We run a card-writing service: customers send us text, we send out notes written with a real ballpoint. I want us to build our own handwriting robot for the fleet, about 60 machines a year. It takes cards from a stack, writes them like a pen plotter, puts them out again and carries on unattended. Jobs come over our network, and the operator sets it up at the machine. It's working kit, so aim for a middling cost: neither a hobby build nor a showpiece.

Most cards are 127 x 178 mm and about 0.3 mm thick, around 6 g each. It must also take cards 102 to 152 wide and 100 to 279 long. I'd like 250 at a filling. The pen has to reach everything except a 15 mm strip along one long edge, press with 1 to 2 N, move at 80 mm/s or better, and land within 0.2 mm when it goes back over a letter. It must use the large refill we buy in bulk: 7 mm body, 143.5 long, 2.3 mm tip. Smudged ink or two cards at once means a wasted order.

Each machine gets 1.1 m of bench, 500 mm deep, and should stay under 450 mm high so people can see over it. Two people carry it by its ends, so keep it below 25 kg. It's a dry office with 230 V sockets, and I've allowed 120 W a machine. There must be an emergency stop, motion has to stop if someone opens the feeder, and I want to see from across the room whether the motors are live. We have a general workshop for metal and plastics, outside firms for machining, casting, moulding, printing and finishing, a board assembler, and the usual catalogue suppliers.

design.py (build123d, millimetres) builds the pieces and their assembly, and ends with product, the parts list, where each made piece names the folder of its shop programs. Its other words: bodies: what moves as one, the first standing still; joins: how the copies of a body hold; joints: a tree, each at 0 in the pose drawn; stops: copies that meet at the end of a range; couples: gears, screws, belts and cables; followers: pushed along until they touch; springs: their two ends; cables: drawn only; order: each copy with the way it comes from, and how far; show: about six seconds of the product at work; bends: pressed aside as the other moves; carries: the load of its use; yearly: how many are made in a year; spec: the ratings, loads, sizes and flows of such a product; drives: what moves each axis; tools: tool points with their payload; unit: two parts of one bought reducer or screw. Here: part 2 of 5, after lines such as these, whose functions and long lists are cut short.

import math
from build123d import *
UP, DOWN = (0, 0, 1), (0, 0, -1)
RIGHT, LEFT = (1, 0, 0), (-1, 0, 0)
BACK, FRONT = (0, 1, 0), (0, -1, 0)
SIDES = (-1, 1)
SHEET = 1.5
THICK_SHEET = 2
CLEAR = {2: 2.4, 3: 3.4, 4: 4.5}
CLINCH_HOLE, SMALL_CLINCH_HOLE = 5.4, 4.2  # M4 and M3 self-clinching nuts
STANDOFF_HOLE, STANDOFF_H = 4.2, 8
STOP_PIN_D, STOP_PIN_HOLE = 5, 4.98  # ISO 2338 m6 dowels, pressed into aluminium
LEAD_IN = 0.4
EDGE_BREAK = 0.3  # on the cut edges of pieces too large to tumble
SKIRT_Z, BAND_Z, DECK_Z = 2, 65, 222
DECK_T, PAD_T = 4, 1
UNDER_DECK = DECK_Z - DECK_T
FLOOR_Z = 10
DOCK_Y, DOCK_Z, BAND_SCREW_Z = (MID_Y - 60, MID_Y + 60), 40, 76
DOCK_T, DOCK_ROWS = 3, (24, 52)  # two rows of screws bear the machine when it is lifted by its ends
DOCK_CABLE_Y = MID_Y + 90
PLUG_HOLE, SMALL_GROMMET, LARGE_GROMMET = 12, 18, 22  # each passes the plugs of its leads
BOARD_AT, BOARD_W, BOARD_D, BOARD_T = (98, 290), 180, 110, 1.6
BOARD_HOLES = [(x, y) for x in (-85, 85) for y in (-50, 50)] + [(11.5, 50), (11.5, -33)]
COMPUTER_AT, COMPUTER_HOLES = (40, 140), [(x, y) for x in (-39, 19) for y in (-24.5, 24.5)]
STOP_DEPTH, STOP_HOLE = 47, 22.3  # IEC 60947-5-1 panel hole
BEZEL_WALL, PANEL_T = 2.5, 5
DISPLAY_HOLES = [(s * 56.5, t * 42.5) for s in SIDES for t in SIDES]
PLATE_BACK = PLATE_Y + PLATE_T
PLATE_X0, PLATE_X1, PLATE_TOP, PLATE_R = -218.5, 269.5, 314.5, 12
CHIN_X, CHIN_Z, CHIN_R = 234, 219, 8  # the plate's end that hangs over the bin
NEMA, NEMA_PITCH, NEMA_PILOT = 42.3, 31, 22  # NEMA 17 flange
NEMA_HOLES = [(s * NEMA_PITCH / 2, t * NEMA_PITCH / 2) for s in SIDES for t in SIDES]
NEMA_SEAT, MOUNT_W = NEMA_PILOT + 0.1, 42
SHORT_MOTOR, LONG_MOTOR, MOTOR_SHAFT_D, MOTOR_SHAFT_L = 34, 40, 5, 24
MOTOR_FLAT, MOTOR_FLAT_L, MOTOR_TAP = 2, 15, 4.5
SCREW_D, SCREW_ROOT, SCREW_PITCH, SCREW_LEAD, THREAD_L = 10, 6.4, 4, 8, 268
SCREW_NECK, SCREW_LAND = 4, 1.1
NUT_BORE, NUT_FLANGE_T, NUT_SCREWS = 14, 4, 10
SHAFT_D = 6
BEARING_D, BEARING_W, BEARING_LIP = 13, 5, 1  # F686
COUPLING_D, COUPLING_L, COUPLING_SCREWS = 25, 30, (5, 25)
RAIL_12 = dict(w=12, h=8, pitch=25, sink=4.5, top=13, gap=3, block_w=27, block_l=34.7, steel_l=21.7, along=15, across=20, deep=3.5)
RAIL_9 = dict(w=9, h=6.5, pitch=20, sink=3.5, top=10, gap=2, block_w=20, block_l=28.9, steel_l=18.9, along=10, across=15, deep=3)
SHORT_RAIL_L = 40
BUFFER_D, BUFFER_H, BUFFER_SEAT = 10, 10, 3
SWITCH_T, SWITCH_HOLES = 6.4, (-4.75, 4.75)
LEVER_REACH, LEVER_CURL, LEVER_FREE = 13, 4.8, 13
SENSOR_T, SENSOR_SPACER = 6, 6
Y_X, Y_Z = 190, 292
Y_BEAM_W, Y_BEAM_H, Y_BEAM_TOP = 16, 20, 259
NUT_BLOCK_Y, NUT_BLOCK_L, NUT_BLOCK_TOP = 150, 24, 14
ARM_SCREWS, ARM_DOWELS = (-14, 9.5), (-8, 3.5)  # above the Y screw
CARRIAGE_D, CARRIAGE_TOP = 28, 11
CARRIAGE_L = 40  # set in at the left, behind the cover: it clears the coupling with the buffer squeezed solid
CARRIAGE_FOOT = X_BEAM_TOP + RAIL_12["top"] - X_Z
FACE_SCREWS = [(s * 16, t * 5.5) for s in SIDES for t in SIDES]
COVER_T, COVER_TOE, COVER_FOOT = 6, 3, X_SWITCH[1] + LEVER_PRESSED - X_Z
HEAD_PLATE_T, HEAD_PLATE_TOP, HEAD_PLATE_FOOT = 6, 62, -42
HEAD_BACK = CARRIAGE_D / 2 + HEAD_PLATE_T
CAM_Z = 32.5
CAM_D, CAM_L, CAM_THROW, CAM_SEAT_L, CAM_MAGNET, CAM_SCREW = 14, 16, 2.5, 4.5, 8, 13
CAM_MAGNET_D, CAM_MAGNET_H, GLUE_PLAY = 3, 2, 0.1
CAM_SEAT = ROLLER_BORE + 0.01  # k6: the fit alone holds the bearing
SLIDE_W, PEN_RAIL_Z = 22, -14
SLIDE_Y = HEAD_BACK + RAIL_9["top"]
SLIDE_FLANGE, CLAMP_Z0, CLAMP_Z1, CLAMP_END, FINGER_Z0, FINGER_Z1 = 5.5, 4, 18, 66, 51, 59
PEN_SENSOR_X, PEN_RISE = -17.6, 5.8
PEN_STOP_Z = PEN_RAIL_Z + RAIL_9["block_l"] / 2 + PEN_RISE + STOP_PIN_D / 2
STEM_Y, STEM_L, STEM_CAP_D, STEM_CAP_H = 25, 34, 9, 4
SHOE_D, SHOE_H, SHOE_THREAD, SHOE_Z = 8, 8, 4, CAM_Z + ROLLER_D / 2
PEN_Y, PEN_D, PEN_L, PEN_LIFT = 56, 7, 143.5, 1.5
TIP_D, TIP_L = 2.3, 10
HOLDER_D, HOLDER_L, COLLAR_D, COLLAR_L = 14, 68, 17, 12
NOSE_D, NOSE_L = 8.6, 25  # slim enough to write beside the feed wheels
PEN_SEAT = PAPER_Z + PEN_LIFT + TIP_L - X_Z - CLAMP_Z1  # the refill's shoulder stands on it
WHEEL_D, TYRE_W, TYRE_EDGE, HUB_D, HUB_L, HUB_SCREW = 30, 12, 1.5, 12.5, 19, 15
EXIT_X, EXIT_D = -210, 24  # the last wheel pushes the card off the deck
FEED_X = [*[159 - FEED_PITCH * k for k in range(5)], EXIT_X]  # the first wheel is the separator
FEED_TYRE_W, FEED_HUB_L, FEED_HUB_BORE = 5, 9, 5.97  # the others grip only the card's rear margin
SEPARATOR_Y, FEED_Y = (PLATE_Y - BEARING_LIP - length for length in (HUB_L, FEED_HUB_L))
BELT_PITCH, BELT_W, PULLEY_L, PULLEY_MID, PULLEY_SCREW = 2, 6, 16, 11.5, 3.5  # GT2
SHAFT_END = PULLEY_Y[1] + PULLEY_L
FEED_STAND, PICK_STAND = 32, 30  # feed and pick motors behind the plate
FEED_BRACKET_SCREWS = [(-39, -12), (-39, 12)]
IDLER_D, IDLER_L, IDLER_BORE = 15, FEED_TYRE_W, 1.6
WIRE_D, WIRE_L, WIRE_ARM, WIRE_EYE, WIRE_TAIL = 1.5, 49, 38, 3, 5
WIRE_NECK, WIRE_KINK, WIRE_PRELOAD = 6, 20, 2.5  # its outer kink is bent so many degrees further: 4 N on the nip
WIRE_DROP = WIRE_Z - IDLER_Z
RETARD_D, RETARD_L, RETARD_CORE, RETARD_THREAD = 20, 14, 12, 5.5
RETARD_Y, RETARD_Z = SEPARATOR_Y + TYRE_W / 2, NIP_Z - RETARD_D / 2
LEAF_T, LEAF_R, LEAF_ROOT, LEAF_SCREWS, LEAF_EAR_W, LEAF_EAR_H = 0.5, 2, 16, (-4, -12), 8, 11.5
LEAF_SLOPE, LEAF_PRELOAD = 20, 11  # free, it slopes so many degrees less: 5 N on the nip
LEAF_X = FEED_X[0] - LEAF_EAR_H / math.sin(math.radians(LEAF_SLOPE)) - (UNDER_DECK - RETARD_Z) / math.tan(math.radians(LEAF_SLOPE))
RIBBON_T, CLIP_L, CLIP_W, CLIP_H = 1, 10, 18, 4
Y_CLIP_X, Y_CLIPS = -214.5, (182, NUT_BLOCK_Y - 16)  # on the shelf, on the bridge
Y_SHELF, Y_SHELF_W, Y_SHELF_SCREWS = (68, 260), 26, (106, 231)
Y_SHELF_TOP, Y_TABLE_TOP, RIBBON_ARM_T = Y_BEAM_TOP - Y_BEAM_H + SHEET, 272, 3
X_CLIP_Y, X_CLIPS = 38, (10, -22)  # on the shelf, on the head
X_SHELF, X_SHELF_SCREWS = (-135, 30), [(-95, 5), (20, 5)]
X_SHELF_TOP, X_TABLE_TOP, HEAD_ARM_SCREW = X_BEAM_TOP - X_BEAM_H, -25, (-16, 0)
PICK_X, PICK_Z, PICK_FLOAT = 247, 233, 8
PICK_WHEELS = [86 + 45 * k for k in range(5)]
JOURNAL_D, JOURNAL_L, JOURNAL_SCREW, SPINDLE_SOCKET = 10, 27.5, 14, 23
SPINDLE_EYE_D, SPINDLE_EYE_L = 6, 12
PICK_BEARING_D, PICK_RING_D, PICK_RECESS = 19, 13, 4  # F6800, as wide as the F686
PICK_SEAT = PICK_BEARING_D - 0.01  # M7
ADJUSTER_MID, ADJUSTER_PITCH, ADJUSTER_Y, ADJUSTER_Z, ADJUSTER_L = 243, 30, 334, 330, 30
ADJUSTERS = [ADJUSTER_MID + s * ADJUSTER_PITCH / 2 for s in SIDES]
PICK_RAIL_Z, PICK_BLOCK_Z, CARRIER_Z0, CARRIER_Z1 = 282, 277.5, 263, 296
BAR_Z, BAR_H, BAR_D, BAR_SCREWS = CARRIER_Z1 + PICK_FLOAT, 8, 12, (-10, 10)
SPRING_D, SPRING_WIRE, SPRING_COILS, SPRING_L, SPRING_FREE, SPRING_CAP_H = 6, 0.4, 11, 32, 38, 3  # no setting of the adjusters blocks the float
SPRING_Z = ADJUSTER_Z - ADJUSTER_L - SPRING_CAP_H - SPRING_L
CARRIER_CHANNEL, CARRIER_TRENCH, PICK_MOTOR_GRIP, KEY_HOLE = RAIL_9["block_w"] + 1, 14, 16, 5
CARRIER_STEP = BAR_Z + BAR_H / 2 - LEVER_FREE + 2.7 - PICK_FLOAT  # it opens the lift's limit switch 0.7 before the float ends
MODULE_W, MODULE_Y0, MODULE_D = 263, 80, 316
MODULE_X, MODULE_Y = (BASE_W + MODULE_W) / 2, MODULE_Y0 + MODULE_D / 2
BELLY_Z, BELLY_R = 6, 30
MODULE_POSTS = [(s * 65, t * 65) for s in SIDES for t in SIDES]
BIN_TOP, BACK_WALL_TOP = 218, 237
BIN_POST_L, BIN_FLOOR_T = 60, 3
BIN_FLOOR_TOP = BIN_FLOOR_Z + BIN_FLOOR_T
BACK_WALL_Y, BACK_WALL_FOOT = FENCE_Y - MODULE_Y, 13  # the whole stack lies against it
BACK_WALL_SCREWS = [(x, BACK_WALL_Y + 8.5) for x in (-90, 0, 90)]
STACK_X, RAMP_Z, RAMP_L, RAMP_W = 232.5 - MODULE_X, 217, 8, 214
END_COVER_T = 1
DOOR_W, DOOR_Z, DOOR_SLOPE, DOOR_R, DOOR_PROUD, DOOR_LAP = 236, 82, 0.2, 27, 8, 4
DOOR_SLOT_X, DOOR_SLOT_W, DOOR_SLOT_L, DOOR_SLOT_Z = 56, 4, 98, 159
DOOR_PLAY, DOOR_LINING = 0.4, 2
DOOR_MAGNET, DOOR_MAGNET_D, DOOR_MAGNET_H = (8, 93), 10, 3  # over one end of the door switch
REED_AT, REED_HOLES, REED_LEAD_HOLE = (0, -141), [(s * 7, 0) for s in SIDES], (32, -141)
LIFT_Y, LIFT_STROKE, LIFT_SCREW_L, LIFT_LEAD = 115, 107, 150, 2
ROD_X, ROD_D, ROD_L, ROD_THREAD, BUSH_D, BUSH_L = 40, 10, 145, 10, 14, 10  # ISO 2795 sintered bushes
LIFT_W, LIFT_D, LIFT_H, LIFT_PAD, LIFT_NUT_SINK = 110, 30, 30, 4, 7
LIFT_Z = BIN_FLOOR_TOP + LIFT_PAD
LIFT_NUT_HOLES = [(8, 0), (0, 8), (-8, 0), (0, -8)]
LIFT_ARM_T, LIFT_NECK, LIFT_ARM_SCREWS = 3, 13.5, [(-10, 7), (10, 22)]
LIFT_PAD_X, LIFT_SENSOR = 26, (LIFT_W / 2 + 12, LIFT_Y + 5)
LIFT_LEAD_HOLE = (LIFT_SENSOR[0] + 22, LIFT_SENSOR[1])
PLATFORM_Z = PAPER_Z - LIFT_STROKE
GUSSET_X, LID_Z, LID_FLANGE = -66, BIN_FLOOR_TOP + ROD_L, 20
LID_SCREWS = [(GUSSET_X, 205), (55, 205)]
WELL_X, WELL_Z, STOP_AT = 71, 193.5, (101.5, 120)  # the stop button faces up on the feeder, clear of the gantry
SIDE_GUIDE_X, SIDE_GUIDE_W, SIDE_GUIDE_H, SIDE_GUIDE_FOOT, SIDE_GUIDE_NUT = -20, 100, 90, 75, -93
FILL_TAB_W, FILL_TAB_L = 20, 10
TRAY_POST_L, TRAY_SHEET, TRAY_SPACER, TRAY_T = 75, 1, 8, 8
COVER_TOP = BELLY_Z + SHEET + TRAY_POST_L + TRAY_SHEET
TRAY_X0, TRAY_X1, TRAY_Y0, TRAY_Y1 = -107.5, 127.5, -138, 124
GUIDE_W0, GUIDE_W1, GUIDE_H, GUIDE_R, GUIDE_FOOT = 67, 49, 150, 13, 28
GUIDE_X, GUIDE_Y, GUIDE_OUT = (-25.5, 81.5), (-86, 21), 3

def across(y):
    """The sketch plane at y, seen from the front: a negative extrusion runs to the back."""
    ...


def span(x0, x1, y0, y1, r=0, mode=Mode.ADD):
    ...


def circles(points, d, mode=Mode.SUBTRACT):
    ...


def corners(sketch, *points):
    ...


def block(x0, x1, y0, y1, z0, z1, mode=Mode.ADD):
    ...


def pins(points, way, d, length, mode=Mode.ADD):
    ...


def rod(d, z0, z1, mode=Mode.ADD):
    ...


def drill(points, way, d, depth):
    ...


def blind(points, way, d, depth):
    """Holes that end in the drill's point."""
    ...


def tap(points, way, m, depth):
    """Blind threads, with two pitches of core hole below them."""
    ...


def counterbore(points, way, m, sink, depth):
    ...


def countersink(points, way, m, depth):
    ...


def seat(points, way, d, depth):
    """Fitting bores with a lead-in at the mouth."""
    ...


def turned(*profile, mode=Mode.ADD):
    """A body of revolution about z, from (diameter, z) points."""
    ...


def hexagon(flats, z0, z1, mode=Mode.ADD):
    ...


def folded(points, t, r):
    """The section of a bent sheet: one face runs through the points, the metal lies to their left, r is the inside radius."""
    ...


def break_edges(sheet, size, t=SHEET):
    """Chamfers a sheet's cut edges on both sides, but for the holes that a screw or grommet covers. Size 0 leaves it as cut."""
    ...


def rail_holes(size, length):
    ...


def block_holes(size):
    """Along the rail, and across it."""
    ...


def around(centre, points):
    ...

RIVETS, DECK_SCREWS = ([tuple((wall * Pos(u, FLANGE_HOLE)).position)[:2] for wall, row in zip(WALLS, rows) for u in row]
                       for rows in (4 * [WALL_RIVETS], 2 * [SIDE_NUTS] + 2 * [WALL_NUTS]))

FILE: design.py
def make_carriage():
    half = MOUNT_W / 2
    with BuildPart() as carriage:
        block(half - CARRIAGE_L, half, -CARRIAGE_D / 2, CARRIAGE_D / 2, CARRIAGE_FOOT, CARRIAGE_TOP)
        seat([(half, 0, 0)], LEFT, NUT_BORE, CARRIAGE_L)
        tap([(half, s * NUT_SCREWS, 0) for s in SIDES], LEFT, 3, 7)
        counterbore([(u, v, CARRIAGE_TOP) for u, v in block_holes(RAIL_12)], DOWN, 3, 4, CARRIAGE_TOP - CARRIAGE_FOOT)
        for s, way in zip(SIDES, (BACK, FRONT)):
            tap([(x, s * CARRIAGE_D / 2, z) for x, z in FACE_SCREWS], way, 3, 6)
    return carriage.part


def make_head_cover():
    """The toe at its lower left works the home switch."""
    half = MOUNT_W / 2
    with BuildPart() as cover:
        block(-half, half, -COVER_T, 0, COVER_FOOT, CARRIAGE_TOP)
        chamfer(cover.edges().filter_by(Axis.Y), 1.2)
        with BuildSketch(Plane.XZ), Locations((-half, COVER_FOOT)):
            Polygon(*[(u * COVER_TOE, v * COVER_TOE) for u, v in ((1, 0), (1, 2), (-2, 2), (-2, 1), (-1, 0))], align=None)
        extrude(amount=COVER_T)
        counterbore([(x, -COVER_T, z) for x, z in FACE_SCREWS], BACK, 3, 3, COVER_T)
    return cover.part


def make_head_plate():
    with BuildPart() as plate:
        with BuildSketch(Plane.XZ) as face:
            span(-MOUNT_W / 2, MOUNT_W / 2, CARRIAGE_FOOT, HEAD_PLATE_TOP, 5)
            span(-SLIDE_W / 2, SLIDE_W / 2, HEAD_PLATE_FOOT, 0, 2)
            fillet(corners(face, *[(s * SLIDE_W / 2, CARRIAGE_FOOT) for s in SIDES]), 4.5)
            circles([(0, CAM_Z)], NEMA_SEAT)
            circles(around((0, CAM_Z), NEMA_HOLES), CLEAR[3])
            circles([(0, PEN_RAIL_Z + v) for v in rail_holes(RAIL_9, SHORT_RAIL_L)] + [(PEN_SENSOR_X, CAM_Z), HEAD_ARM_SCREW], 3)
            circles([(0, PEN_STOP_Z)], STOP_PIN_HOLE)
        extrude(amount=HEAD_PLATE_T)
        counterbore([(x, 0, z) for x, z in FACE_SCREWS], FRONT, 3, 3, HEAD_PLATE_T)
    return plate.part


def make_pen_slide():
    flange, riser0, riser1, tip = SLIDE_Y + SLIDE_FLANGE, 39, 44, HEAD_BACK + 1
    with BuildPart() as slide:
        with BuildSketch(Plane.YZ) as side:
            span(SLIDE_Y, flange, PEN_RAIL_Z - 10, CLAMP_Z1)
            span(SLIDE_Y, CLAMP_END, CLAMP_Z0, CLAMP_Z1)
            span(riser0, riser1, CLAMP_Z0, FINGER_Z1)
            span(tip, riser1, FINGER_Z0, FINGER_Z1)
            fillet(corners(side, (flange, CLAMP_Z0), (riser0, CLAMP_Z1), (riser1, CLAMP_Z1), (riser0, FINGER_Z0), (riser1, FINGER_Z1)), 3.5)
        extrude(amount=SLIDE_W / 2, both=True)
        drill([(v, SLIDE_Y, PEN_RAIL_Z + u) for u, v in block_holes(RAIL_9)], BACK, CLEAR[3], SLIDE_FLANGE)
        seat([(0, PEN_Y, CLAMP_Z1)], DOWN, HOLDER_D, CLAMP_Z1 - CLAMP_Z0)
        drill([(-SLIDE_W / 2, PEN_Y, (CLAMP_Z0 + CLAMP_Z1) / 2)], RIGHT, 4, SLIDE_W / 2)
        drill([(0, STEM_Y, FINGER_Z1)], DOWN, 3, FINGER_Z1 - FINGER_Z0)
    return slide.part


def make_pen_cam():
    """An eccentric that carries a ball bearing, and in its crown the magnet that marks pen up."""
    with BuildPart() as cam:
        turned((0, 0), (CAM_SEAT - 0.6, 0), (CAM_SEAT, 0.3), (CAM_SEAT, CAM_SEAT_L), (CAM_D, CAM_SEAT_L),
               (CAM_D, CAM_L - LEAD_IN), (CAM_D - 2 * LEAD_IN, CAM_L), (0, CAM_L))
        seat([(0, -CAM_THROW, 0)], UP, MOTOR_SHAFT_D, CAM_L)
        drill([(0, -CAM_THROW, CAM_SCREW)], BACK, 3, CAM_D)
        blind([(0, CAM_D / 2, CAM_MAGNET)], FRONT, CAM_MAGNET_D + GLUE_PLAY, CAM_MAGNET_H)
    return cam.part


def make_follower_shoe():
    """Locked on the stem's end with high-strength thread lock; the cam's bearing rolls under its flat face"""
    with BuildPart() as shoe:
        ground_shaft(SHOE_D, SHOE_H)
        tap([(0, 0, SHOE_H)], DOWN, 3, SHOE_THREAD)
    return shoe.part


def make_pen_holder():
    """The weight that presses the ball on the card; z = 0 is the collar's seat. A refill drops onto the bore's floor, which sets its tip."""
    d, foot, tip = HOLDER_D - 0.05, -HOLDER_L, TIP_D + 0.1
    with BuildPart() as holder:
        turned((tip, foot), (NOSE_D - 2, foot), (NOSE_D, foot + 2), (NOSE_D, foot + NOSE_L), (d, foot + NOSE_L + 5), (d, 0), (COLLAR_D, 0),
               (COLLAR_D, COLLAR_L - 0.5), (COLLAR_D - 1, COLLAR_L), (PEN_D, COLLAR_L), (PEN_D, PEN_SEAT), (tip, PEN_SEAT))
        drill([(0, 0, COLLAR_L / 2)], BACK, 3, COLLAR_D)
    return holder.part


# ---------------------------------------------------------------- ribbon cables

def make_y_ribbon_shelf():
    """From the middle of the left Y beam's outer face."""
    x, foot = Y_X + Y_BEAM_W / 2, -Y_BEAM_H / 2
    with BuildPart() as shelf:
        extrude(across(Y_SHELF[1]) * folded([(-Y_SHELF_W, foot), (0, foot), (0, 6)], SHEET, SHEET), Y_SHELF[1] - Y_SHELF[0])
        drill([(0, y, 0) for y in Y_SHELF_SCREWS], LEFT, CLEAR[3] + 0.4, SHEET)
        drill([(u + x, y, foot) for u, y in DECK_SCREWS[:2]], UP, 10, SHEET)  # for the deck screws
    return shelf.part


def make_x_ribbon_shelf():
    with BuildPart() as shelf:
        with BuildSketch():
            span(*X_SHELF, 0, X_CLIP_Y + CLIP_W / 2, 3)
            circles(X_SHELF_SCREWS, CLEAR[3])
        extrude(amount=-SHEET)
    return shelf.part


def make_bridge_ribbon_arm():
    """From the Y screw's height on the left nut housing's outer face."""
    top, end = Y_TABLE_TOP - Y_Z, Y_CLIPS[1] - NUT_BLOCK_Y - CLIP_L / 2
    with BuildPart() as arm:
        block(-RIBBON_ARM_T, 0, -10, 6, top, NUT_BLOCK_TOP + 1)
        block(-CLIP_W - 1, 0, end, 6, top - RIBBON_ARM_T, top)
        drill([(0, 0, z) for z in ARM_SCREWS], LEFT, CLEAR[4], RIBBON_ARM_T)
    return arm.part


def make_head_ribbon_arm():
    """From the head plate's back; its lip lies on the plate's edge."""
    x0, x1, edge, foot = X_CLIPS[1] - CLIP_L / 2, -SLIDE_W / 2 - 1.5, -MOUNT_W / 2 - 0.2, X_TABLE_TOP - RIBBON_ARM_T
    with BuildPart() as arm:
        block(x0, x1, 0, RIBBON_ARM_T, foot, 5)
        block(x0, edge, -4, 0, foot, 5)
        block(x0, x1, 0, X_CLIP_Y + CLIP_W / 2 - HEAD_BACK, foot, X_TABLE_TOP)
        drill([(HEAD_ARM_SCREW[0], 0, HEAD_ARM_SCREW[1])], BACK, CLEAR[3], RIBBON_ARM_T)
    return arm.part


# ---------------------------------------------------------------- card transport

def make_wheel_hub():
    """Its nose bears on a bearing's inner ring only."""
    with BuildPart() as hub:
        turned((SHAFT_D, 0), (HUB_D - 1, 0), (HUB_D, 0.5), (HUB_D, HUB_L - 1), (8, HUB_L - 1), (8, HUB_L), (SHAFT_D, HUB_L))
        drill([(0, 0, HUB_SCREW)], BACK, 3, HUB_D)
    return hub.part


def make_feed_hub():
    """Pressed onto its shaft."""
    bore, end = FEED_HUB_BORE, FEED_HUB_L
    with BuildPart() as hub:
        turned((bore, 0), (HUB_D - 1, 0), (HUB_D, 0.5), (HUB_D, end - 1), (8, end - 1), (8, end), (bore + 0.6, end), (bore, end - 0.3))
    return hub.part


def make_tyre():
    with BuildPart() as tyre:
        with BuildSketch(Plane.XZ) as half:
            span(HUB_D / 2, WHEEL_D / 2, -TYRE_W / 2, TYRE_W / 2)
            fillet(half.vertices().group_by(Axis.X)[-1], TYRE_EDGE)
            for s in SIDES:
                Polygon((8, s * TYRE_W / 2), (8.5, s * 3), (11, s * 3), (11.5, s * TYRE_W / 2), align=None, mode=Mode.SUBTRACT)
        revolve(axis=Axis.Z)
    return tyre.part


def make_feed_tyre():
    with BuildPart() as tyre:
        rod(WHEEL_D, 0, FEED_TYRE_W)
        Hole(HUB_D / 2)
    return tyre.part


def make_exit_tyre():
    with BuildPart() as tyre:
        rod(EXIT_D, 0, FEED_TYRE_W)
        Hole(HUB_D / 2)
    return tyre.part


def make_retard_leaf():
    """Spring and fork of the retard roller; the origin is its knee, under the deck."""
    slope, half, ear = math.radians(LEAF_SLOPE), RETARD_L / 2, LEAF_EAR_W / 2
    way, axle = Vector(math.cos(slope), 0, -math.sin(slope)), Vector(FEED_X[0] - LEAF_X, 0, RETARD_Z - UNDER_DECK)
    fork = Plane(way * axle.dot(way), BACK, way)
    tip = fork.origin + way * ear
    with BuildPart() as leaf:
        extrude(Plane.XZ * folded([(tip.X, tip.Z), (0, 0), (-LEAF_ROOT, 0)], LEAF_T, LEAF_R), half - LEAF_R, both=True)
        extrude(fork * folded([(half, LEAF_EAR_H + ear), (half, 0), (-half, 0), (-half, LEAF_EAR_H + ear)], LEAF_T, LEAF_R), ear, both=True)
        fillet(leaf.edges().filter_by(Axis.Y).group_by(Axis(fork.origin, fork.y_dir))[-1], ear - 1)
        drill([(axle.X, -RETARD_L, axle.Z)], BACK, CLEAR[3], 2 * RETARD_L)
        drill([(u, 0, 0) for u in LEAF_SCREWS], DOWN, CLEAR[3], LEAF_T)
    return leaf.part


def ground_shaft(d, length):
    turned((0, 0), (d - 2 * LEAD_IN, 0), (d, LEAD_IN), (d, length - LEAD_IN), (d - 2 * LEAD_IN, length), (0, length))


def make_separator_shaft():
    with BuildPart() as shaft:
        ground_shaft(SHAFT_D, SHAFT_END - SEPARATOR_Y)
    return shaft.part


def make_feed_shaft():
    with BuildPart() as shaft:
        ground_shaft(SHAFT_D, SHAFT_END - FEED_Y)
    return shaft.part


def make_pick_spindle():
    """Its journal runs in the carrier's two bearings, and takes the motor's shaft; z = 0 is its shoulder."""
    tip, socket = PICK_WHEELS[0] - PLATE_BACK, JOURNAL_L - SPINDLE_SOCKET
    with BuildPart() as spindle:
        turned((0, tip), (HUB_D - 1, tip), (HUB_D, tip + 0.5), (HUB_D, 0), (JOURNAL_D, 0), (JOURNAL_D, JOURNAL_L - LEAD_IN),
               (JOURNAL_D - 2 * LEAD_IN, JOURNAL_L), (0, JOURNAL_L))
        rod(SPINDLE_EYE_D, tip, tip + SPINDLE_EYE_L, Mode.SUBTRACT)
        rod(MOTOR_SHAFT_D, socket, JOURNAL_L, Mode.SUBTRACT)
        rod(MOTOR_SHAFT_D - 0.2, socket - 1, socket, Mode.SUBTRACT)
        drill([(0, 0, JOURNAL_SCREW)], BACK, 3, JOURNAL_D)
    return spindle.part


def make_idler():
    with BuildPart() as idler:
        rod(IDLER_D, -IDLER_L / 2, IDLER_L / 2)
        chamfer(idler.edges().filter_by(GeomType.CIRCLE), LEAD_IN)
        Hole(IDLER_BORE / 2)
    return idler.part


def make_idler_wire():
    """Axle and spring of an idler; the origin is where the hook begins."""
    knee = WIRE_NECK + WIRE_DROP / math.tan(math.radians(WIRE_KINK))
    with BuildPart() as wire:
        with BuildLine(Plane.YZ) as arm:
            FilletPolyline((WIRE_L, -WIRE_DROP), (knee, -WIRE_DROP), (WIRE_NECK, 0), (0, 0), radius=WIRE_EYE)
        with BuildLine() as hook:
            CenterArc((WIRE_EYE, 0), WIRE_EYE, 180, 180)
            Line((2 * WIRE_EYE, 0), (2 * WIRE_EYE, WIRE_TAIL))
        with BuildSketch(across(WIRE_L)), Locations((0, -WIRE_DROP)):
            Circle(WIRE_D / 2)
        sweep(path=Wire(arm.edges() + hook.edges()))
    return wire.part


def make_feed_motor_bracket():
    """Its slots tighten the drive belt; z = 0 is the rear plate's back."""
    t, half = THICK_SHEET, MOUNT_W / 2
    with BuildPart() as bracket:
        section = folded([(-48, 0), (-half - 5, 0), (-half - 5, FEED_STAND - t), (half, FEED_STAND - t)], t, t)
        extrude(Plane.XZ * section, half, both=True)
        drill([(0, 0, FEED_STAND)], DOWN, NEMA_SEAT + 0.2, t)
        drill([(u, v, FEED_STAND) for u, v in NEMA_HOLES], DOWN, CLEAR[3], t)
        with BuildSketch(), Locations(*FEED_BRACKET_SCREWS):
            SlotOverall(8, CLEAR[4], rotation=90)
        extrude(amount=t, mode=Mode.SUBTRACT)
    return bracket.part


def make_pick_carrier():
    """About the pick roller's axis, from the rear plate's back. The motor's screws are tightened last, with its shaft centred in the spindle."""
    half, mid, z0, z1 = MOUNT_W / 2, ADJUSTER_MID - PICK_X, CARRIER_Z0 - PICK_Z, CARRIER_Z1 - PICK_Z
    with BuildPart() as carrier:
        with BuildSketch(across(PICK_STAND)) as face:
            Polygon((-half, -half), (half, -half), (half, half), (mid + half, z0 - 2), (mid + half, z1), (mid - half, z1), (mid - half, z0 - 2), (-half, half), align=None)
            fillet(corners(face, (mid + half, z0 - 2), (-half, half)), 7)
        extrude(amount=PICK_STAND - BEARING_LIP)
        drill([(0, PICK_STAND, 0)], FRONT, NEMA_SEAT, PICK_RECESS)
        for y, way in ((BEARING_LIP, BACK), (PICK_STAND - PICK_RECESS, FRONT)):
            seat([(0, y, 0)], way, PICK_SEAT, PICK_STAND)
        counterbore([(u, 0, v) for u, v in NEMA_HOLES], BACK, 3, PICK_STAND - PICK_MOTOR_GRIP, PICK_STAND)
        block(-MOUNT_W, MOUNT_W, 0, RAIL_9["top"], z0 - CARRIER_TRENCH, z0, Mode.SUBTRACT)  # for the stop pin, and the stack sensor's view
        block(mid - CARRIER_CHANNEL / 2, mid + CARRIER_CHANNEL / 2, 0, RAIL_9["top"], z0, z1, Mode.SUBTRACT)
        block(-MOUNT_W, MOUNT_W, BAR_D - 0.5, PICK_STAND, CARRIER_STEP - PICK_Z, z1, Mode.SUBTRACT)
        counterbore([(mid + v, PICK_STAND, PICK_BLOCK_Z - PICK_Z + u) for u, v in block_holes(RAIL_9)], FRONT, 3, 2.5, PICK_STAND - RAIL_9["top"])
        drill([(x - PICK_X, ADJUSTER_Y - PLATE_BACK, z1) for x in ADJUSTERS], DOWN, SPRING_D + 0.5, CARRIER_Z1 - SPRING_Z)
        drill([(0, JOURNAL_SCREW, -half)], UP, KEY_HOLE, half)  # to the spindle's set screw
    return carrier.part


def make_adjuster_bar():
    with BuildPart() as bar:
        block(-MOUNT_W / 2, MOUNT_W / 2, 0, BAR_D, 0, BAR_H)
        drill([(x - ADJUSTER_MID, ADJUSTER_Y - PLATE_BACK, 0) for x in ADJUSTERS], UP, 3, BAR_H)
        counterbore([(u, BAR_D, BAR_H / 2) for u in BAR_SCREWS], FRONT, 3, 3.5, BAR_D)
        tap([(u, BAR_D, BAR_H / 2) for u in SWITCH_HOLES], FRONT, 2, 4.4)
    return bar.part


def make_pick_spring():
    with BuildPart() as spring:
        rod(SPRING_D, 0, SPRING_L)
        rod(SPRING_D - 2 * SPRING_WIRE, 0, SPRING_L, Mode.SUBTRACT)
    return spring.part


def make_spring_cap():
    """Its head stays within the spring's outline, so that it follows the spring into the pocket."""
    spigot, head = SPRING_D - 2 * SPRING_WIRE - 0.2, SPRING_D - 0.2
    with BuildPart() as cap:
        turned((0, -3), (4, -3), (spigot, -2.5), (spigot, 0), (head, 0), (head, SPRING_CAP_H), (0, SPRING_CAP_H))
    return cap.part


# ---------------------------------------------------------------- side modules

def make_module_belly(edge=EDGE_BREAK):
    y = MODULE_D / 2
    with BuildPart() as belly:
        section = folded([(-y, BAND_Z), (-y, BELLY_Z), (y, BELLY_Z), (y, BAND_Z)], SHEET, BELLY_R - SHEET)
        extrude(Plane.YZ * section, MODULE_W / 2, both=True)
        drill([(u, v, BELLY_Z) for u, v in MODULE_POSTS], UP, CLEAR[4], SHEET)
        break_edges(belly, edge)
    return belly.part


def end_plate(t):
    with BuildSketch(Plane.YZ) as face:
        span(SHEET - MODULE_D / 2, MODULE_D / 2 - SHEET, BELLY_Z + SHEET, BAND_Z)
        fillet(face.vertices().group_by(Axis.Y)[0], BELLY_R - SHEET)
    extrude(face.sketch, t / 2, both=True)


def make_module_end():
    with BuildPart() as end:
        end_plate(SHEET)
    return end.part

def make_dock_end():
    with BuildPart() as end:
        end_plate(DOCK_T)
        drill([(-DOCK_T / 2, y - MODULE_Y, z) for y in DOCK_Y for z in DOCK_ROWS], RIGHT, 5, DOCK_T)
        drill([(-DOCK_T / 2, DOCK_CABLE_Y - MODULE_Y, DOCK_Z)], RIGHT, SMALL_GROMMET + 6, DOCK_T)
    return end.part


def make_bin_end_cover():
    with BuildPart() as cover:
        with BuildSketch(Plane.YZ) as face:
            span(-MODULE_D / 2, MODULE_D / 2, BELLY_Z, BIN_TOP)
            fillet(face.vertices().group_by(Axis.Y)[0], BELLY_R)
        extrude(amount=END_COVER_T)
    return cover.part


def door_outline(inset, top=BIN_TOP, top_r=0):
    foot = DOOR_Z + inset
    wide, narrow = (DOOR_W / 2 - inset - DOOR_SLOPE * (BIN_TOP - z) for z in (top, foot))
    with BuildSketch() as outline:
        Polygon((-narrow, foot), (narrow, foot), (wide, top), (-wide, top), align=None)
        fillet(outline.vertices().group_by(Axis.Y)[0], DOOR_R - 0.8 * inset)
        if top_r:
            fillet(outline.vertices().group_by(Axis.Y)[-1], top_r)
    return outline.sketch


def make_bin_shell(edge=EDGE_BREAK):
    x, y = MODULE_W / 2, MODULE_D / 2
    with BuildPart() as shell:
        extrude(Pos(0, 0, BAND_Z) * folded([(-x, -y), (x, -y), (x, y), (-x, y)], SHEET, SHEET), BIN_TOP - BAND_Z)
        extrude(across(-y) * door_outline(DOOR_LAP), -SHEET, mode=Mode.SUBTRACT)
        drill([(u, y, z) for u, z in LID_SCREWS], FRONT, 5, SHEET)
        break_edges(shell, edge)
    return shell.part


def make_bin_door():
    """The groove round its edge drops over the shell's cut-out; the slots show the stack's level."""
    play = DOOR_PLAY
    with BuildPart() as door:
        loft([across(-play) * door_outline(0), across(-DOOR_PROUD) * door_outline(9)], ruled=True)
        extrude(across(-play) * Pos(0, -play) * door_outline(DOOR_LAP + play, BIN_TOP + play), -SHEET - 2 * play)
        extrude(across(SHEET + play) * door_outline(0), -DOOR_LINING)
        loft([across(-DOOR_PROUD) * door_outline(15, 214, 14), across(-play) * door_outline(25, 209, 7)], ruled=True, mode=Mode.SUBTRACT)
        with BuildSketch(Plane.XZ):
            with Locations(*[(s * DOOR_SLOT_X, DOOR_SLOT_Z) for s in SIDES]):
                SlotOverall(DOOR_SLOT_L, DOOR_SLOT_W, rotation=90)
            Polygon((-31, BIN_TOP), (-25, BIN_TOP - 2), (25, BIN_TOP - 2), (31, BIN_TOP), align=None)  # finger notch
        extrude(amount=DOOR_PROUD, both=True, mode=Mode.SUBTRACT)
        drill([(DOOR_MAGNET[0], SHEET + play + DOOR_LINING, DOOR_MAGNET[1])], FRONT, DOOR_MAGNET_D + play, DOOR_MAGNET_H)
    return door.part


def make_bin_floor():
    with BuildPart() as floor:
        with BuildSketch():
            span(3 - MODULE_W / 2, MODULE_W / 2 - SHEET, SHEET - MODULE_D / 2, MODULE_D / 2 - SHEET, 2)
            span(-45, 45, -125, 50, 15, Mode.SUBTRACT)
            circles(MODULE_POSTS + [(s * ROD_X, LIFT_Y) for s in SIDES], CLEAR[4])
            circles([(0, LIFT_Y)], NEMA_SEAT + 0.2)
            circles(around((0, LIFT_Y), NEMA_HOLES), CLEAR[3])
            circles(BACK_WALL_SCREWS + [LIFT_SENSOR] + around(REED_AT, REED_HOLES), 3)
            circles([LIFT_LEAD_HOLE, REED_LEAD_HOLE], SMALL_GROMMET)
        extrude(amount=BIN_FLOOR_T)
    return floor.part


def make_stack_wall():
    """The stack's leading edges lie against it; the top card leaves over its ramp to the deck."""
    rise = RAMP_L * math.sin(math.radians(45))
    with BuildPart() as wall:
        section = folded([(STACK_X, BIN_FLOOR_TOP), (STACK_X, RAMP_Z), (STACK_X - rise, RAMP_Z + rise)], SHEET, SHEET)
        extrude(across(SHEET - MODULE_D / 2) * section, SHEET - MODULE_D / 2 - BACK_WALL_Y + 1)
    return wall.part


def make_ramp_strip():
    """Smooth, so that a card's edge slides up it."""
    with BuildPart() as strip:
        with BuildSketch():
            span(1.6, RAMP_L, -RAMP_W / 2, RAMP_W / 2, 1)
        extrude(amount=PAD_T)
    return strip.part


def make_back_wall(edge=EDGE_BREAK):
    x0, x1 = STACK_X + 3, MODULE_W / 2 - SHEET - 1
    with BuildPart() as wall:
        section = folded([(BACK_WALL_Y, BACK_WALL_TOP), (BACK_WALL_Y, BIN_FLOOR_TOP), (BACK_WALL_Y + BACK_WALL_FOOT, BIN_FLOOR_TOP)], SHEET, SHEET)
        extrude(Plane.YZ.offset(x0) * section, x1 - x0)
        fillet(wall.edges().filter_by(Axis.Y).group_by(Axis.Z)[-1], 3)
        with BuildSketch(across(BACK_WALL_Y)):
            span(x0 - 20, PLATE_X1 + 0.5 - MODULE_X, CHIN_Z - 0.5, BACK_WALL_TOP + 20, CHIN_R + 0.5)
            with Locations(*[(s * (LIFT_W + LIFT_ARM_T) / 2, BIN_FLOOR_TOP) for s in SIDES]):  # for the lift arm
                SlotCenterToCenter(2 * (LIFT_PAD + LIFT_NECK + LIFT_STROKE - 1.5), LIFT_ARM_T + 3, rotation=90)
        extrude(amount=-20, mode=Mode.SUBTRACT)
        drill([(u, v, BIN_FLOOR_TOP) for u, v in BACK_WALL_SCREWS], UP, CLEAR[3], SHEET)
        break_edges(wall, edge)
    return wall.part


def make_lift_lid():
    t, back, x0 = THICK_SHEET, MODULE_D / 2 - SHEET, PLATE_X1 + 1 - MODULE_X
    with BuildPart() as lid:
        section = folded([(back, LID_Z - LID_FLANGE), (back, LID_Z + t), (BACK_WALL_Y + SHEET, LID_Z + t)], t, t)
        extrude(Plane.YZ.offset(x0) * section, WELL_X - 0.5 - x0)
        drill([(s * ROD_X, LIFT_Y, LID_Z) for s in SIDES], UP, CLEAR[4], t)
        drill([(0, LIFT_Y, LID_Z)], UP, 10, t)
        drill([(u, back, z) for u, z in LID_SCREWS], FRONT, CLINCH_HOLE, t)
    return lid.part


def make_stop_shelf():
    """Floor and inner wall of the stop button's well, in the shell's rear corner"""
    t, y0, y1, x1 = THICK_SHEET, BACK_WALL_Y + BACK_WALL_FOOT + 0.4, MODULE_D / 2 - SHEET, MODULE_W / 2 - SHEET
    with BuildPart() as shelf:
        extrude(across(y1) * folded([(WELL_X, LID_Z + t), (WELL_X, WELL_Z - t), (x1, WELL_Z - t)], t, t), y1 - y0)
        chamfer(shelf.edges().filter_by(Axis.Z).sort_by_distance((x1, y1, WELL_Z))[0], 2)
        drill([(*STOP_AT, WELL_Z)], DOWN, STOP_HOLE, t)
    return shelf.part


def make_lift_gusset():
    """It braces the shell's back, on which the lift rods pull through the lid"""
    back, top = MODULE_D / 2 - SHEET, LID_Z - LID_FLANGE - 1
    with BuildPart() as gusset:
        with BuildSketch(Plane.YZ):
            Polygon((back - 55, BIN_FLOOR_TOP), (back, BIN_FLOOR_TOP), (back, top), (back - 15, top), align=None)
        extrude(amount=SHEET / 2, both=True)
    return gusset.part


def make_lift_rod():
    with BuildPart() as guide:
        ground_shaft(ROD_D, ROD_L)
        tap([(0, 0, 0)], UP, 4, ROD_THREAD)
        tap([(0, 0, ROD_L)], DOWN, 4, ROD_THREAD)
    return guide.part


def make_lift_carriage():
    with BuildPart() as carriage:
        with BuildSketch():
            RectangleRounded(LIFT_W, LIFT_D, 1)
            circles([(0, 0)], 10.5)
        extrude(amount=LIFT_H)
        for z, way in ((0, UP), (LIFT_H, DOWN)):
            seat([(s * ROD_X, 0, z) for s in SIDES], way, BUSH_D, LIFT_H)
        rod(25, LIFT_H - LIFT_NUT_SINK, LIFT_H, Mode.SUBTRACT)
        tap([(u, v, LIFT_H - LIFT_NUT_SINK) for u, v in LIFT_NUT_HOLES], DOWN, 3, 6)
        for s, way in zip(SIDES, (RIGHT, LEFT)):
            tap([(s * LIFT_W / 2, y, z) for y, z in LIFT_ARM_SCREWS], way, 4, 7.2)
    return carriage.part


def make_lift_arm():
    """A channel under the platform, whose webs reach through the back wall; drawn from the carriage's origin."""
    t, x, top = LIFT_ARM_T, LIFT_W / 2 + LIFT_ARM_T, PLATFORM_Z - THICK_SHEET - LIFT_Z
    tip, wall, foot = -200, BACK_WALL_Y - LIFT_Y, -2.5
    with BuildPart() as arm:
        extrude(across(tip) * folded([(x, foot), (x, top), (-x, top), (-x, foot)], t, t + 1), tip - 18)
        with BuildSketch(Plane.YZ):
            Polygon((tip, foot), (wall - 40, foot), (tip, top - 18), align=None)
            span(wall - 3, wall + 4.5, LIFT_NECK, top + 10, 3)
            span(wall, 20, 29, top + 10)
            circles(LIFT_ARM_SCREWS, CLEAR[4], Mode.ADD)
        extrude(amount=x, both=True, mode=Mode.SUBTRACT)
    return arm.part


def make_platform():
    with BuildPart() as platform:
        with BuildSketch():
            span(STACK_X + 1.5, MODULE_W / 2 - 3.5, 6 - MODULE_D / 2, BACK_WALL_Y - 1, 5)
            circles(MODULE_POSTS, 10)  # for the driver
            circles([(SIDE_GUIDE_X, SIDE_GUIDE_NUT)], CLINCH_HOLE)
        extrude(amount=-THICK_SHEET)
    return platform.part


def make_width_guide():
    """Set to cards 101 to 152 wide, and clamped through its slot. The stack is filled to its tab, so that the top card is always guided"""
    t, shoulder = THICK_SHEET, SIDE_GUIDE_H - THICK_SHEET - 1
    with BuildPart() as guide:
        extrude(Plane.YZ * folded([(-SIDE_GUIDE_FOOT, 0), (0, 0), (0, shoulder)], t, t), SIDE_GUIDE_W / 2, both=True)
        fillet(guide.edges().filter_by(Axis.Y).group_by(Axis.Z)[-1], GUIDE_R)
        extrude(Plane.YZ * folded([(0, shoulder), (0, SIDE_GUIDE_H), (FILL_TAB_L, SIDE_GUIDE_H)], t, t), FILL_TAB_W / 2, both=True)
        with BuildSketch(), Locations((0, -42)):
            SlotCenterToCenter(52, CLEAR[4], rotation=90)
        extrude(amount=t, mode=Mode.SUBTRACT)
    return guide.part


def make_tray_cover(edge=EDGE_BREAK):
    """Steel, so that the guides' magnets hold on it."""
    t, x, y, relief = TRAY_SHEET, MODULE_W / 2, MODULE_D / 2, 3 * TRAY_SHEET
    with BuildPart() as cover:
        extrude(Plane.YZ * folded([(y, BAND_Z), (y, COVER_TOP), (-y, COVER_TOP), (-y, BAND_Z)], t, t), x, both=True)
        block(-x, relief - x, -y, y, COVER_TOP - relief, COVER_TOP, Mode.SUBTRACT)
        extrude(Plane.XZ * folded([(relief - x, COVER_TOP), (-x, COVER_TOP), (-x, BAND_Z)], t, t), y - relief, both=True)
        block(-x, t - x, t + 0.3 - y, y - t - 0.3, BAND_Z, COVER_TOP - relief)
        drill([(u, v, COVER_TOP) for u, v in MODULE_POSTS], DOWN, CLEAR[4], t)
        break_edges(cover, edge, t)
    return cover.part


GUIDES = ([Pos(x, TRAY_Y0 - GUIDE_OUT) for x in GUIDE_X] + [Pos(x, TRAY_Y1 + GUIDE_OUT) * Rot(Z=180) for x in GUIDE_X]
          + [Pos(TRAY_X0 - GUIDE_OUT, y) * Rot(Z=-90) for y in GUIDE_Y])


def make_tray_plate():
    with BuildPart() as plate:
        with BuildSketch():
            span(TRAY_X0, TRAY_X1, TRAY_Y0, TRAY_Y1, 2)
            with Locations(*GUIDES):
                RectangleRounded(GUIDE_W0 + 2, 2 * (GUIDE_FOOT + 6), 4, mode=Mode.SUBTRACT)
        extrude(amount=TRAY_T)
        countersink([(u, v, TRAY_T) for u, v in MODULE_POSTS], DOWN, 4, TRAY_T)
    return plate.part


def make_stack_guide():
    """It stands on magnets; the two at the tray's left end are lifted off for cards over 235 long."""
    t, knee = THICK_SHEET, 8
    with BuildPart() as guide:
        extrude(Plane.YZ * folded([(0, knee), (0, 0), (GUIDE_FOOT, 0)], t, t), GUIDE_W0 / 2, both=True)
        with BuildSketch(Plane.XZ) as blade:
            Polygon((-GUIDE_W0 / 2, knee), (GUIDE_W0 / 2, knee), (GUIDE_W1 / 2, GUIDE_H), (-GUIDE_W1 / 2, GUIDE_H), align=None)
            fillet(blade.vertices().group_by(Axis.Y)[-1], GUIDE_R)
        extrude(amount=-t)
    return guide.part


def make_motion_board():
    with BuildPart() as board:
        with BuildSketch():
            Rectangle(BOARD_W, BOARD_D)
            circles(BOARD_HOLES, 3.2)
        extrude(amount=BOARD_T)
    return board.part


# ---------------------------------------------------------------- bought parts

def make_standard(name):
    """A catalogue fastener, by its name."""
    kind, size = name.split()
    d, length = (*map(float, size.lstrip("M").split("x")), 0)[:2]
    with BuildPart() as part:
        if kind == "ISO4762":
            head, key = {2: (3.8, 1.5), 3: (5.5, 2.5), 4: (7, 3)}[d]
            turned((0, -length), (d, -length), (d, 0), (head, 0), (head, 0.9 * d), (0.9 * head, d), (0, d))
            hexagon(key, 0.45 * d, d, Mode.SUBTRACT)
        elif kind == "ISO7380":
            head, high, key = {2.5: (4.7, 1.4, 1.5), 3: (5.7, 1.65, 2), 4: (7.6, 2.2, 2.5)}[d]
            turned((0, -length), (d, -length), (d, 0), (head, 0), (head, 0.2 * high), (0.8 * head, 0.7 * high), (0.5 * head, high), (0, high))
            hexagon(key, 0.4 * high, high, Mode.SUBTRACT)
        elif kind == "ISO10642":
            turned((0, -length), (d, -length), (d, -0.62 * d), (2.24 * d, 0), (0, 0))
            hexagon(2.5, -0.44 * d, 0, Mode.SUBTRACT)
        elif kind == "ISO4026":
            rod(d, -length, 0)
            hexagon(d / 2, -0.4 * d, 0, Mode.SUBTRACT)
        elif kind == "TAPPING":
            head, high = {2.2: (4.2, 1.8), 2.9: (5.5, 2.4)}[d]
            turned((0, -length), (0.2 * d, -length), (d, 0.8 * d - length), (d, 0), (head, 0), (head, 0.6 * high), (0.65 * head, high), (0, high))
            block(-d / 2, d / 2, -0.3, 0.3, high / 2, high, Mode.SUBTRACT)
            block(-0.3, 0.3, -d / 2, d / 2, high / 2, high, Mode.SUBTRACT)
        elif kind == "ISO4032":
            hexagon({3: 5.5, 4: 7}[d], 0, 0.8 * d)
            Hole(d / 2)
        elif kind == "ISO7040":
            hexagon(10, 0, 5.2)
            rod(9, 5.2, 7)
            Hole(d / 2)
        elif kind == "ISO7089":
            bore, rim, high = {3: (3.2, 7, 0.5), 4: (4.3, 9, 0.8)}[d]
            turned((bore, 0), (rim, 0), (rim, high), (bore, high))
        elif kind == "CLINCH":
            shank, body, high = {3: (SMALL_CLINCH_HOLE, 6.3, 1.5), 4: (CLINCH_HOLE, 7.9, 2)}[d]
            turned((d, -0.9), (shank, -0.9), (shank, 0), (body, 0), (body, high), (d, high))
        elif kind == "STANDOFF":
            turned((d, 0), (STANDOFF_HOLE, 0), (STANDOFF_HOLE, length), (d, length))
        elif kind == "RIVET":
            turned((0, -length - 2.4), (3, -length - 2.1), (6, -length - 1), (7, -length), (d, -length), (d, 0), (7, 0), (6, 1), (3, 2.1), (0, 2.4))
        elif kind == "FOOT":
            turned((0, -length), (0.84 * d, -length), (d, 0), (0, 0))
        else:  # dowel pin, magnet
            rod(d, 0, length)
    return part.part


def make_motor(length, shaft=MOTOR_SHAFT_D):
    """NEMA 17 stepper: flange on z = 0, shaft toward +z, socket at -y."""
    with BuildPart() as motor:
        for z0, z1, side, corner in ((-9, 0, NEMA, 4), (9 - length, -9, NEMA - 0.6, 6), (-length, 9 - length, NEMA, 4)):
            with BuildSketch(Plane.XY.offset(z0)) as section:
                Rectangle(side, side)
                chamfer(section.vertices(), corner)
            extrude(amount=z1 - z0)
        rod(NEMA_PILOT, 0, 2)
        Hole(shaft / 2 + 0.05)
        drill([(u, v, 0) for u, v in NEMA_HOLES], DOWN, 3, MOTOR_TAP)
        drill([(u, v, -length) for u, v in NEMA_HOLES], UP, 6, 2)
        block(-7, 7, -NEMA / 2, 4 - NEMA / 2, 2.5 - length, 6.5 - length, Mode.SUBTRACT)
    return motor.part


def make_motor_case_screws():
    with BuildPart() as heads:
        pins([(u, v, 0.3) for u, v in NEMA_HOLES], UP, 5, 1.7)
        with Locations(*[(u, v, 0.3) for u, v in NEMA_HOLES]):
            Box(2.8, 0.7, 2, mode=Mode.SUBTRACT)
            Box(0.7, 2.8, 2, mode=Mode.SUBTRACT)
    return heads.part


def make_motor_shaft(length):
    with BuildPart() as shaft:
        rod(MOTOR_SHAFT_D - 0.01, 1 - length, MOTOR_SHAFT_L)
        chamfer(shaft.edges().filter_by(GeomType.CIRCLE), 0.3)
        block(-3, 3, MOTOR_FLAT, 3, MOTOR_SHAFT_L - MOTOR_FLAT_L, MOTOR_SHAFT_L, Mode.SUBTRACT)
    return shaft.part


def make_motor_plug():
    """JST PH, six ways, on the motor's rear cap."""
    with BuildPart() as plug:
        block(-8, 8, -NEMA / 2 - 5, -NEMA / 2, 1.5, 7.5)
        block(-7.02, 7.02, -NEMA / 2, 4 - NEMA / 2, 2.5, 6.5)
    return plug.part


def make_lift_screw():
    with BuildPart() as screw:
        rod(8, 1 - LONG_MOTOR, LIFT_SCREW_L)
    return screw.part


def make_lift_nut():
    with BuildPart() as nut:
        turned((8.1, -11.5), (10.2, -11.5), (10.2, 0), (22, 0), (22, 3.5), (8.1, 3.5))
        drill([(u, v, 0) for u, v in LIFT_NUT_HOLES], UP, 3.5, 3.5)
    return nut.part


def make_lead_screw():
    """Two starts, right-handed. z = 0 is the shoulder at the coupling."""
    journal, over = THREAD_L + SCREW_NECK, 0.2
    flank = [(SCREW_ROOT / 2, SCREW_LAND / 2), (SCREW_D / 2 + over, (SCREW_PITCH - SCREW_LAND + over) / 2)]
    turns = [(0, 0, z - SCREW_PITCH / 2) for z in range(-SCREW_PITCH, THREAD_L + SCREW_PITCH, SCREW_PITCH)]
    with BuildPart() as groove:
        with BuildLine() as helix:
            Helix(SCREW_LEAD, SCREW_LEAD, SCREW_D / 2)
        with BuildSketch(Plane.XZ):
            Polygon(*[(r, -z) for r, z in flank], *flank[::-1], align=None)
        sweep(path=helix.line, is_frenet=True)
    with BuildPart() as screw:
        rod(SCREW_D, 0, THREAD_L)
        for k in range(3):
            with Locations(*turns[k::3]):
                add(groove.part, mode=Mode.SUBTRACT)
        rod(SHAFT_D, -12, 0)
        turned((0, THREAD_L), (8, THREAD_L), (8, journal), (SHAFT_D, journal), (SHAFT_D, journal + 19.5), (0, journal + 19.5))
    return screw.part


def make_lead_nut():
    with BuildPart() as nut:
        with BuildSketch():
            Circle(13.5)
            Rectangle(27, 21, mode=Mode.INTERSECT)
            circles([(s * NUT_SCREWS, 0) for s in SIDES], CLEAR[3])
        extrude(amount=NUT_FLANGE_T)
        rod(NUT_BORE - 0.1, -24, 0)
        Hole(SCREW_D / 2 + 0.1)
    return nut.part


def spider(mode):
    with BuildSketch(Plane.XY.offset(10)) as star:
        Rectangle(COUPLING_D + 1, 7, rotation=45)
        Rectangle(COUPLING_D + 1, 7, rotation=-45)
        Circle(COUPLING_D / 2, mode=Mode.INTERSECT)
        Circle(4, mode=Mode.SUBTRACT)
    extrude(star.sketch, 10, mode=mode)


def make_coupling():
    with BuildPart() as hubs:
        rod(COUPLING_D, 0, COUPLING_L)
        chamfer(hubs.edges().filter_by(GeomType.CIRCLE), 0.5)
        spider(Mode.SUBTRACT)
        turned((0, 0), (SHAFT_D, 0), (SHAFT_D, 10), (8, 10), (8, 20), (MOTOR_SHAFT_D, 20), (MOTOR_SHAFT_D, COUPLING_L), (0, COUPLING_L), mode=Mode.SUBTRACT)
        drill([(0, 0, z) for z in COUPLING_SCREWS], BACK, 4, COUPLING_D)
    return hubs.part


def make_coupling_spider():
    with BuildPart() as insert:
        spider(Mode.ADD)
    return insert.part


def make_bearing_outer(d, inner):
    """The flange lies on z = 0, the ring below it."""
    foot, top = BEARING_LIP - BEARING_W, BEARING_LIP - 0.2
    with BuildPart() as ring:
        turned((inner + 0.1, foot), (d, foot), (d, 0), (d + 2, 0), (d + 2, top), (inner + 0.1, top))
    return ring.part


def make_ring(bore, d, z0, z1):
    with BuildPart() as ring:
        turned((bore, z0), (d, z0), (d, z1), (bore, z1))
    return ring.part


def make_retard_core():
    with BuildPart() as core:
        rod(RETARD_CORE, -RETARD_L / 2, RETARD_L / 2)
        for s, way in zip(SIDES, (UP, DOWN)):
            drill([(0, 0, s * RETARD_L / 2)], way, 3, RETARD_THREAD)
    return core.part


def rail_section(size, play):
    w, h = size["w"] / 2 + play, size["h"]
    half = [(w, 0), (w, 0.5 * h), (w - 0.8, 0.6 * h), (w - 0.8, 0.7 * h), (w, 0.8 * h), (w, h + play)]
    with BuildSketch(Plane.YZ) as section:
        Polygon(*half, *[(-u, v) for u, v in half[::-1]], align=None)
    return section.sketch


def make_rail(size, length):
    holes = [(u, 0, size["h"]) for u in rail_holes(size, length)]
    with BuildPart() as rail:
        extrude(rail_section(size, 0), length / 2, both=True)
        drill(holes, DOWN, 3.5, size["h"])
        drill(holes, DOWN, 6, size["sink"])
    return rail.part


def make_rail_block(size):
    with BuildPart() as runner:
        for length, less in ((size["steel_l"], 0), (size["block_l"], 0.3)):
            block(-length / 2, length / 2, less - size["block_w"] / 2, size["block_w"] / 2 - less, size["gap"], size["top"] - less)
        extrude(rail_section(size, 0.04), size["block_l"], both=True, mode=Mode.SUBTRACT)
        drill([(u, v, size["top"]) for u, v in block_holes(size)], DOWN, 3, size["deep"])
    return runner.part


def make_buffer():
    with BuildPart() as buffer:
        turned((3.2, 0), (BUFFER_D, 0), (BUFFER_D, BUFFER_H), (6, BUFFER_H), (6, BUFFER_SEAT), (3.2, BUFFER_SEAT))
    return buffer.part


def pitch_radius(teeth):
    return teeth * BELT_PITCH / (2 * math.pi)


def make_pulley(teeth, bore):
    tip = pitch_radius(teeth) - 0.254
    with BuildPart() as pulley:
        rod(14, 0, 7)
        for z in (7, PULLEY_L - 1):
            rod(round(2 * tip + 3.5), z, z + 1)
        with BuildSketch(Plane.XY.offset(8)):
            Circle(tip)
            with PolarLocations(tip, teeth):
                Rectangle(1.5, 1.2, mode=Mode.SUBTRACT)
        extrude(amount=7)
        Hole(bore / 2)
        drill([(0, 0, PULLEY_SCREW)], BACK, 3, 8)
    return pulley.part


def make_belt(teeth1, teeth2, centres):
    """Round two pulleys on x, with a tooth at the far side of the first."""
    lean = math.asin((pitch_radius(teeth1) - pitch_radius(teeth2)) / centres)

    def loop(more):
        r1, r2 = pitch_radius(teeth1) + more, pitch_radius(teeth2) + more
        (x1, y1), (x2, y2) = ((c + r * math.sin(lean), r * math.cos(lean)) for c, r in ((0, r1), (centres, r2)))
        with BuildLine() as line:
            RadiusArc((-r1, 0), (x1, y1), r1)
            Line((x1, y1), (x2, y2))
            ThreePointArc((x2, y2), (centres + r2, 0), (x2, -y2))
            Line((x2, -y2), (x1, -y1))
            RadiusArc((x1, -y1), (-r1, 0), r1)
        return Wire(line.edges())

    cords = loop(0)
    count = round(cords.length / BELT_PITCH)
    teeth = [cords @ (k / count) + (cords % (k / count)).cross(Vector(UP)) * 0.45 for k in range(count)]
    with BuildPart() as belt:
        with BuildSketch():
            add(Face(loop(0.5), [loop(-0.254)]))
            circles(teeth, 1.05, Mode.ADD)
        extrude(amount=BELT_W / 2, both=True)
    return belt.part


def make_home_switch():
    with BuildPart() as case:
        with BuildSketch():
            span(-9.9, 9.9, -2.9, 7.3, 0.5)
            circles([(u, 0) for u in SWITCH_HOLES], 2.35)
        extrude(amount=SWITCH_T)
        block(-9, -8.6, 3, 7.3, 1.4, SWITCH_T - 1.4, Mode.SUBTRACT)
    return case.part


def make_switch_lever():
    curl, x, y = (LEVER_REACH, LEVER_FREE - LEVER_CURL / 2), LEVER_REACH - 0.6, LEVER_FREE - 0.1
    with BuildPart() as lever:
        with BuildSketch(Plane.XY.offset(1.4)):
            Polygon((-9, 3), (-8.6, 3), (-8.6, 7.45), (x, y - 0.3), (x, y), (-9, 7.65), align=None)
            circles([curl], LEVER_CURL, Mode.ADD)
            circles([curl], LEVER_CURL - 0.8)
        extrude(amount=SWITCH_T - 2.8)
    return lever.part


def make_sensor(lenses=()):
    """It looks along -y."""
    with BuildPart() as sensor:
        with BuildSketch():
            span(-5.5, 5.5, -6.4, 3.4, 0.6)
            circles([(0, 0)], 3.2)
        extrude(amount=SENSOR_T)
        for x in lenses:
            drill([(x, -6.4, SENSOR_T / 2)], BACK, 3, 0.6)
    return sensor.part


def make_door_switch():
    """The reed lies along its -y edge."""
    with BuildPart() as switch:
        with BuildSketch():
            span(-11.5, 11.5, -10.5, 3.5, 1)
            circles(REED_HOLES, 3.2)
        extrude(amount=SENSOR_T)
    return switch.part


def make_pen_insert():
    with BuildPart() as pen:
        turned((0, 0), (0.7, 0), (TIP_D, 4), (TIP_D, TIP_L), (PEN_D - 0.1, TIP_L), (PEN_D - 0.1, PEN_L - 1), (PEN_D - 2, PEN_L), (0, PEN_L))
    return pen.part


def make_follower_stem():
    with BuildPart() as stem:
        rod(3, 0, STEM_L - 1)
        hexagon(5.5, STEM_L - 2.8, STEM_L - 1)
    return stem.part


def make_stem_cap():
    with BuildPart() as cap:
        turned((0, 0), (STEM_CAP_D - 2, 0), (STEM_CAP_D, 1), (STEM_CAP_D, STEM_CAP_H), (0, STEM_CAP_H))
        rod(3, 0, STEM_CAP_H - 1, Mode.SUBTRACT)
        hexagon(5.5, STEM_CAP_H - 2.8, STEM_CAP_H - 1, Mode.SUBTRACT)
    return cap.part


def make_thumb_screw():
    with BuildPart() as screw:
        with BuildSketch():
            Circle(8)
            with PolarLocations(8.2, 23):
                Circle(0.6, mode=Mode.SUBTRACT)
        extrude(amount=3.5)
        rod(4, -8, 0)
    return screw.part


def make_hex_standoff(length):
    with BuildPart() as post:
        hexagon(8, 0, length)
        rod(4, 0, 12, Mode.SUBTRACT)
        rod(4, length - 12, length, Mode.SUBTRACT)
    return post.part


def make_base_foot():
    with BuildPart() as foot:
        turned((4.3, 0), (20, 0), (17, -FLOOR_Z), (9, -FLOOR_Z), (9, -3), (4.3, -3))
    return foot.part


def make_grommet(hole, t, lip=2):
    with BuildPart() as grommet:
        turned((hole - 4, -1.5), (hole + 2 * lip - 1.5, -1.5), (hole + 2 * lip, 0), (hole, 0), (hole, t), (hole + 4, t), (hole + 4, t + 1.5), (hole - 4, t + 1.5))
    return grommet.part


def make_ribbon_clip():
    with BuildPart() as clip:
        block(-CLIP_L / 2, CLIP_L / 2, -CLIP_W / 2, CLIP_W / 2, 0, CLIP_H)
        block(-CLIP_L / 2, CLIP_L / 2, -CLIP_W / 2, CLIP_W / 2 - 2, (CLIP_H - RIBBON_T) / 2, (CLIP_H + RIBBON_T) / 2, Mode.SUBTRACT)
    return clip.part


def make_supply(size, holes, m, ways, pitch):
    """An enclosed supply, with its terminal row at +y."""
    w, length, h = size
    with BuildPart() as case:
        block(-w / 2, w / 2, -length / 2, length / 2, 0, h)
        block(1 - w / 2, w / 2, length / 2 - 15, length / 2, 14, h, Mode.SUBTRACT)
        with Locations((0, length / 2 - 8, 17)), GridLocations(pitch, 0, ways + 1, 1):
            Box(1, 12, 6)
        with Locations((0, -8, h)), GridLocations(0, 8, 1, length // 8 - 4):
            Box(w - 16, 3, 1.6, mode=Mode.SUBTRACT)
        drill([(u, v, 0) for u, v in holes], UP, m, 5.5)
    return case.part


def make_computer():
    with BuildPart() as computer:
        with BuildSketch():
            RectangleRounded(85, 56, 3)
            circles(COMPUTER_HOLES, 2.7)
        extrude(amount=BOARD_T)
        for y, wide, high in ((-19, 13, 16), (-1, 13, 16), (18, 16, 13.5)):  # two USB stacks, network
            block(26, 45, y - wide / 2, y + wide / 2, BOARD_T, BOARD_T + high)
        for x in (-31, -16.5, -3):  # supply, two HDMI
            block(x - 4, x + 4, -29, -22, BOARD_T, BOARD_T + 3.2)
        block(-35, 15, 22, 27, BOARD_T, BOARD_T + 8.5)
        block(-20, -5, -4, 11, BOARD_T, BOARD_T + 8)
    return computer.part


def make_display():
    """The glass lies on z = 0."""
    with BuildPart() as display:
        block(-60.5, 60.5, -38, 38, -PANEL_T - BOARD_T, 0)
        with BuildSketch(Plane.XY.offset(-PANEL_T)):
            with Locations(*[(u, 0) for u, _ in DISPLAY_HOLES[::2]]):
                SlotOverall(92, 7, rotation=90)
            circles(DISPLAY_HOLES, 3.2)
        extrude(amount=-BOARD_T)
        for x in (10, 30):  # HDMI, USB
            block(x - 7, x + 7, -20, -8, -PANEL_T - BOARD_T - 6, -PANEL_T)
    return display.part
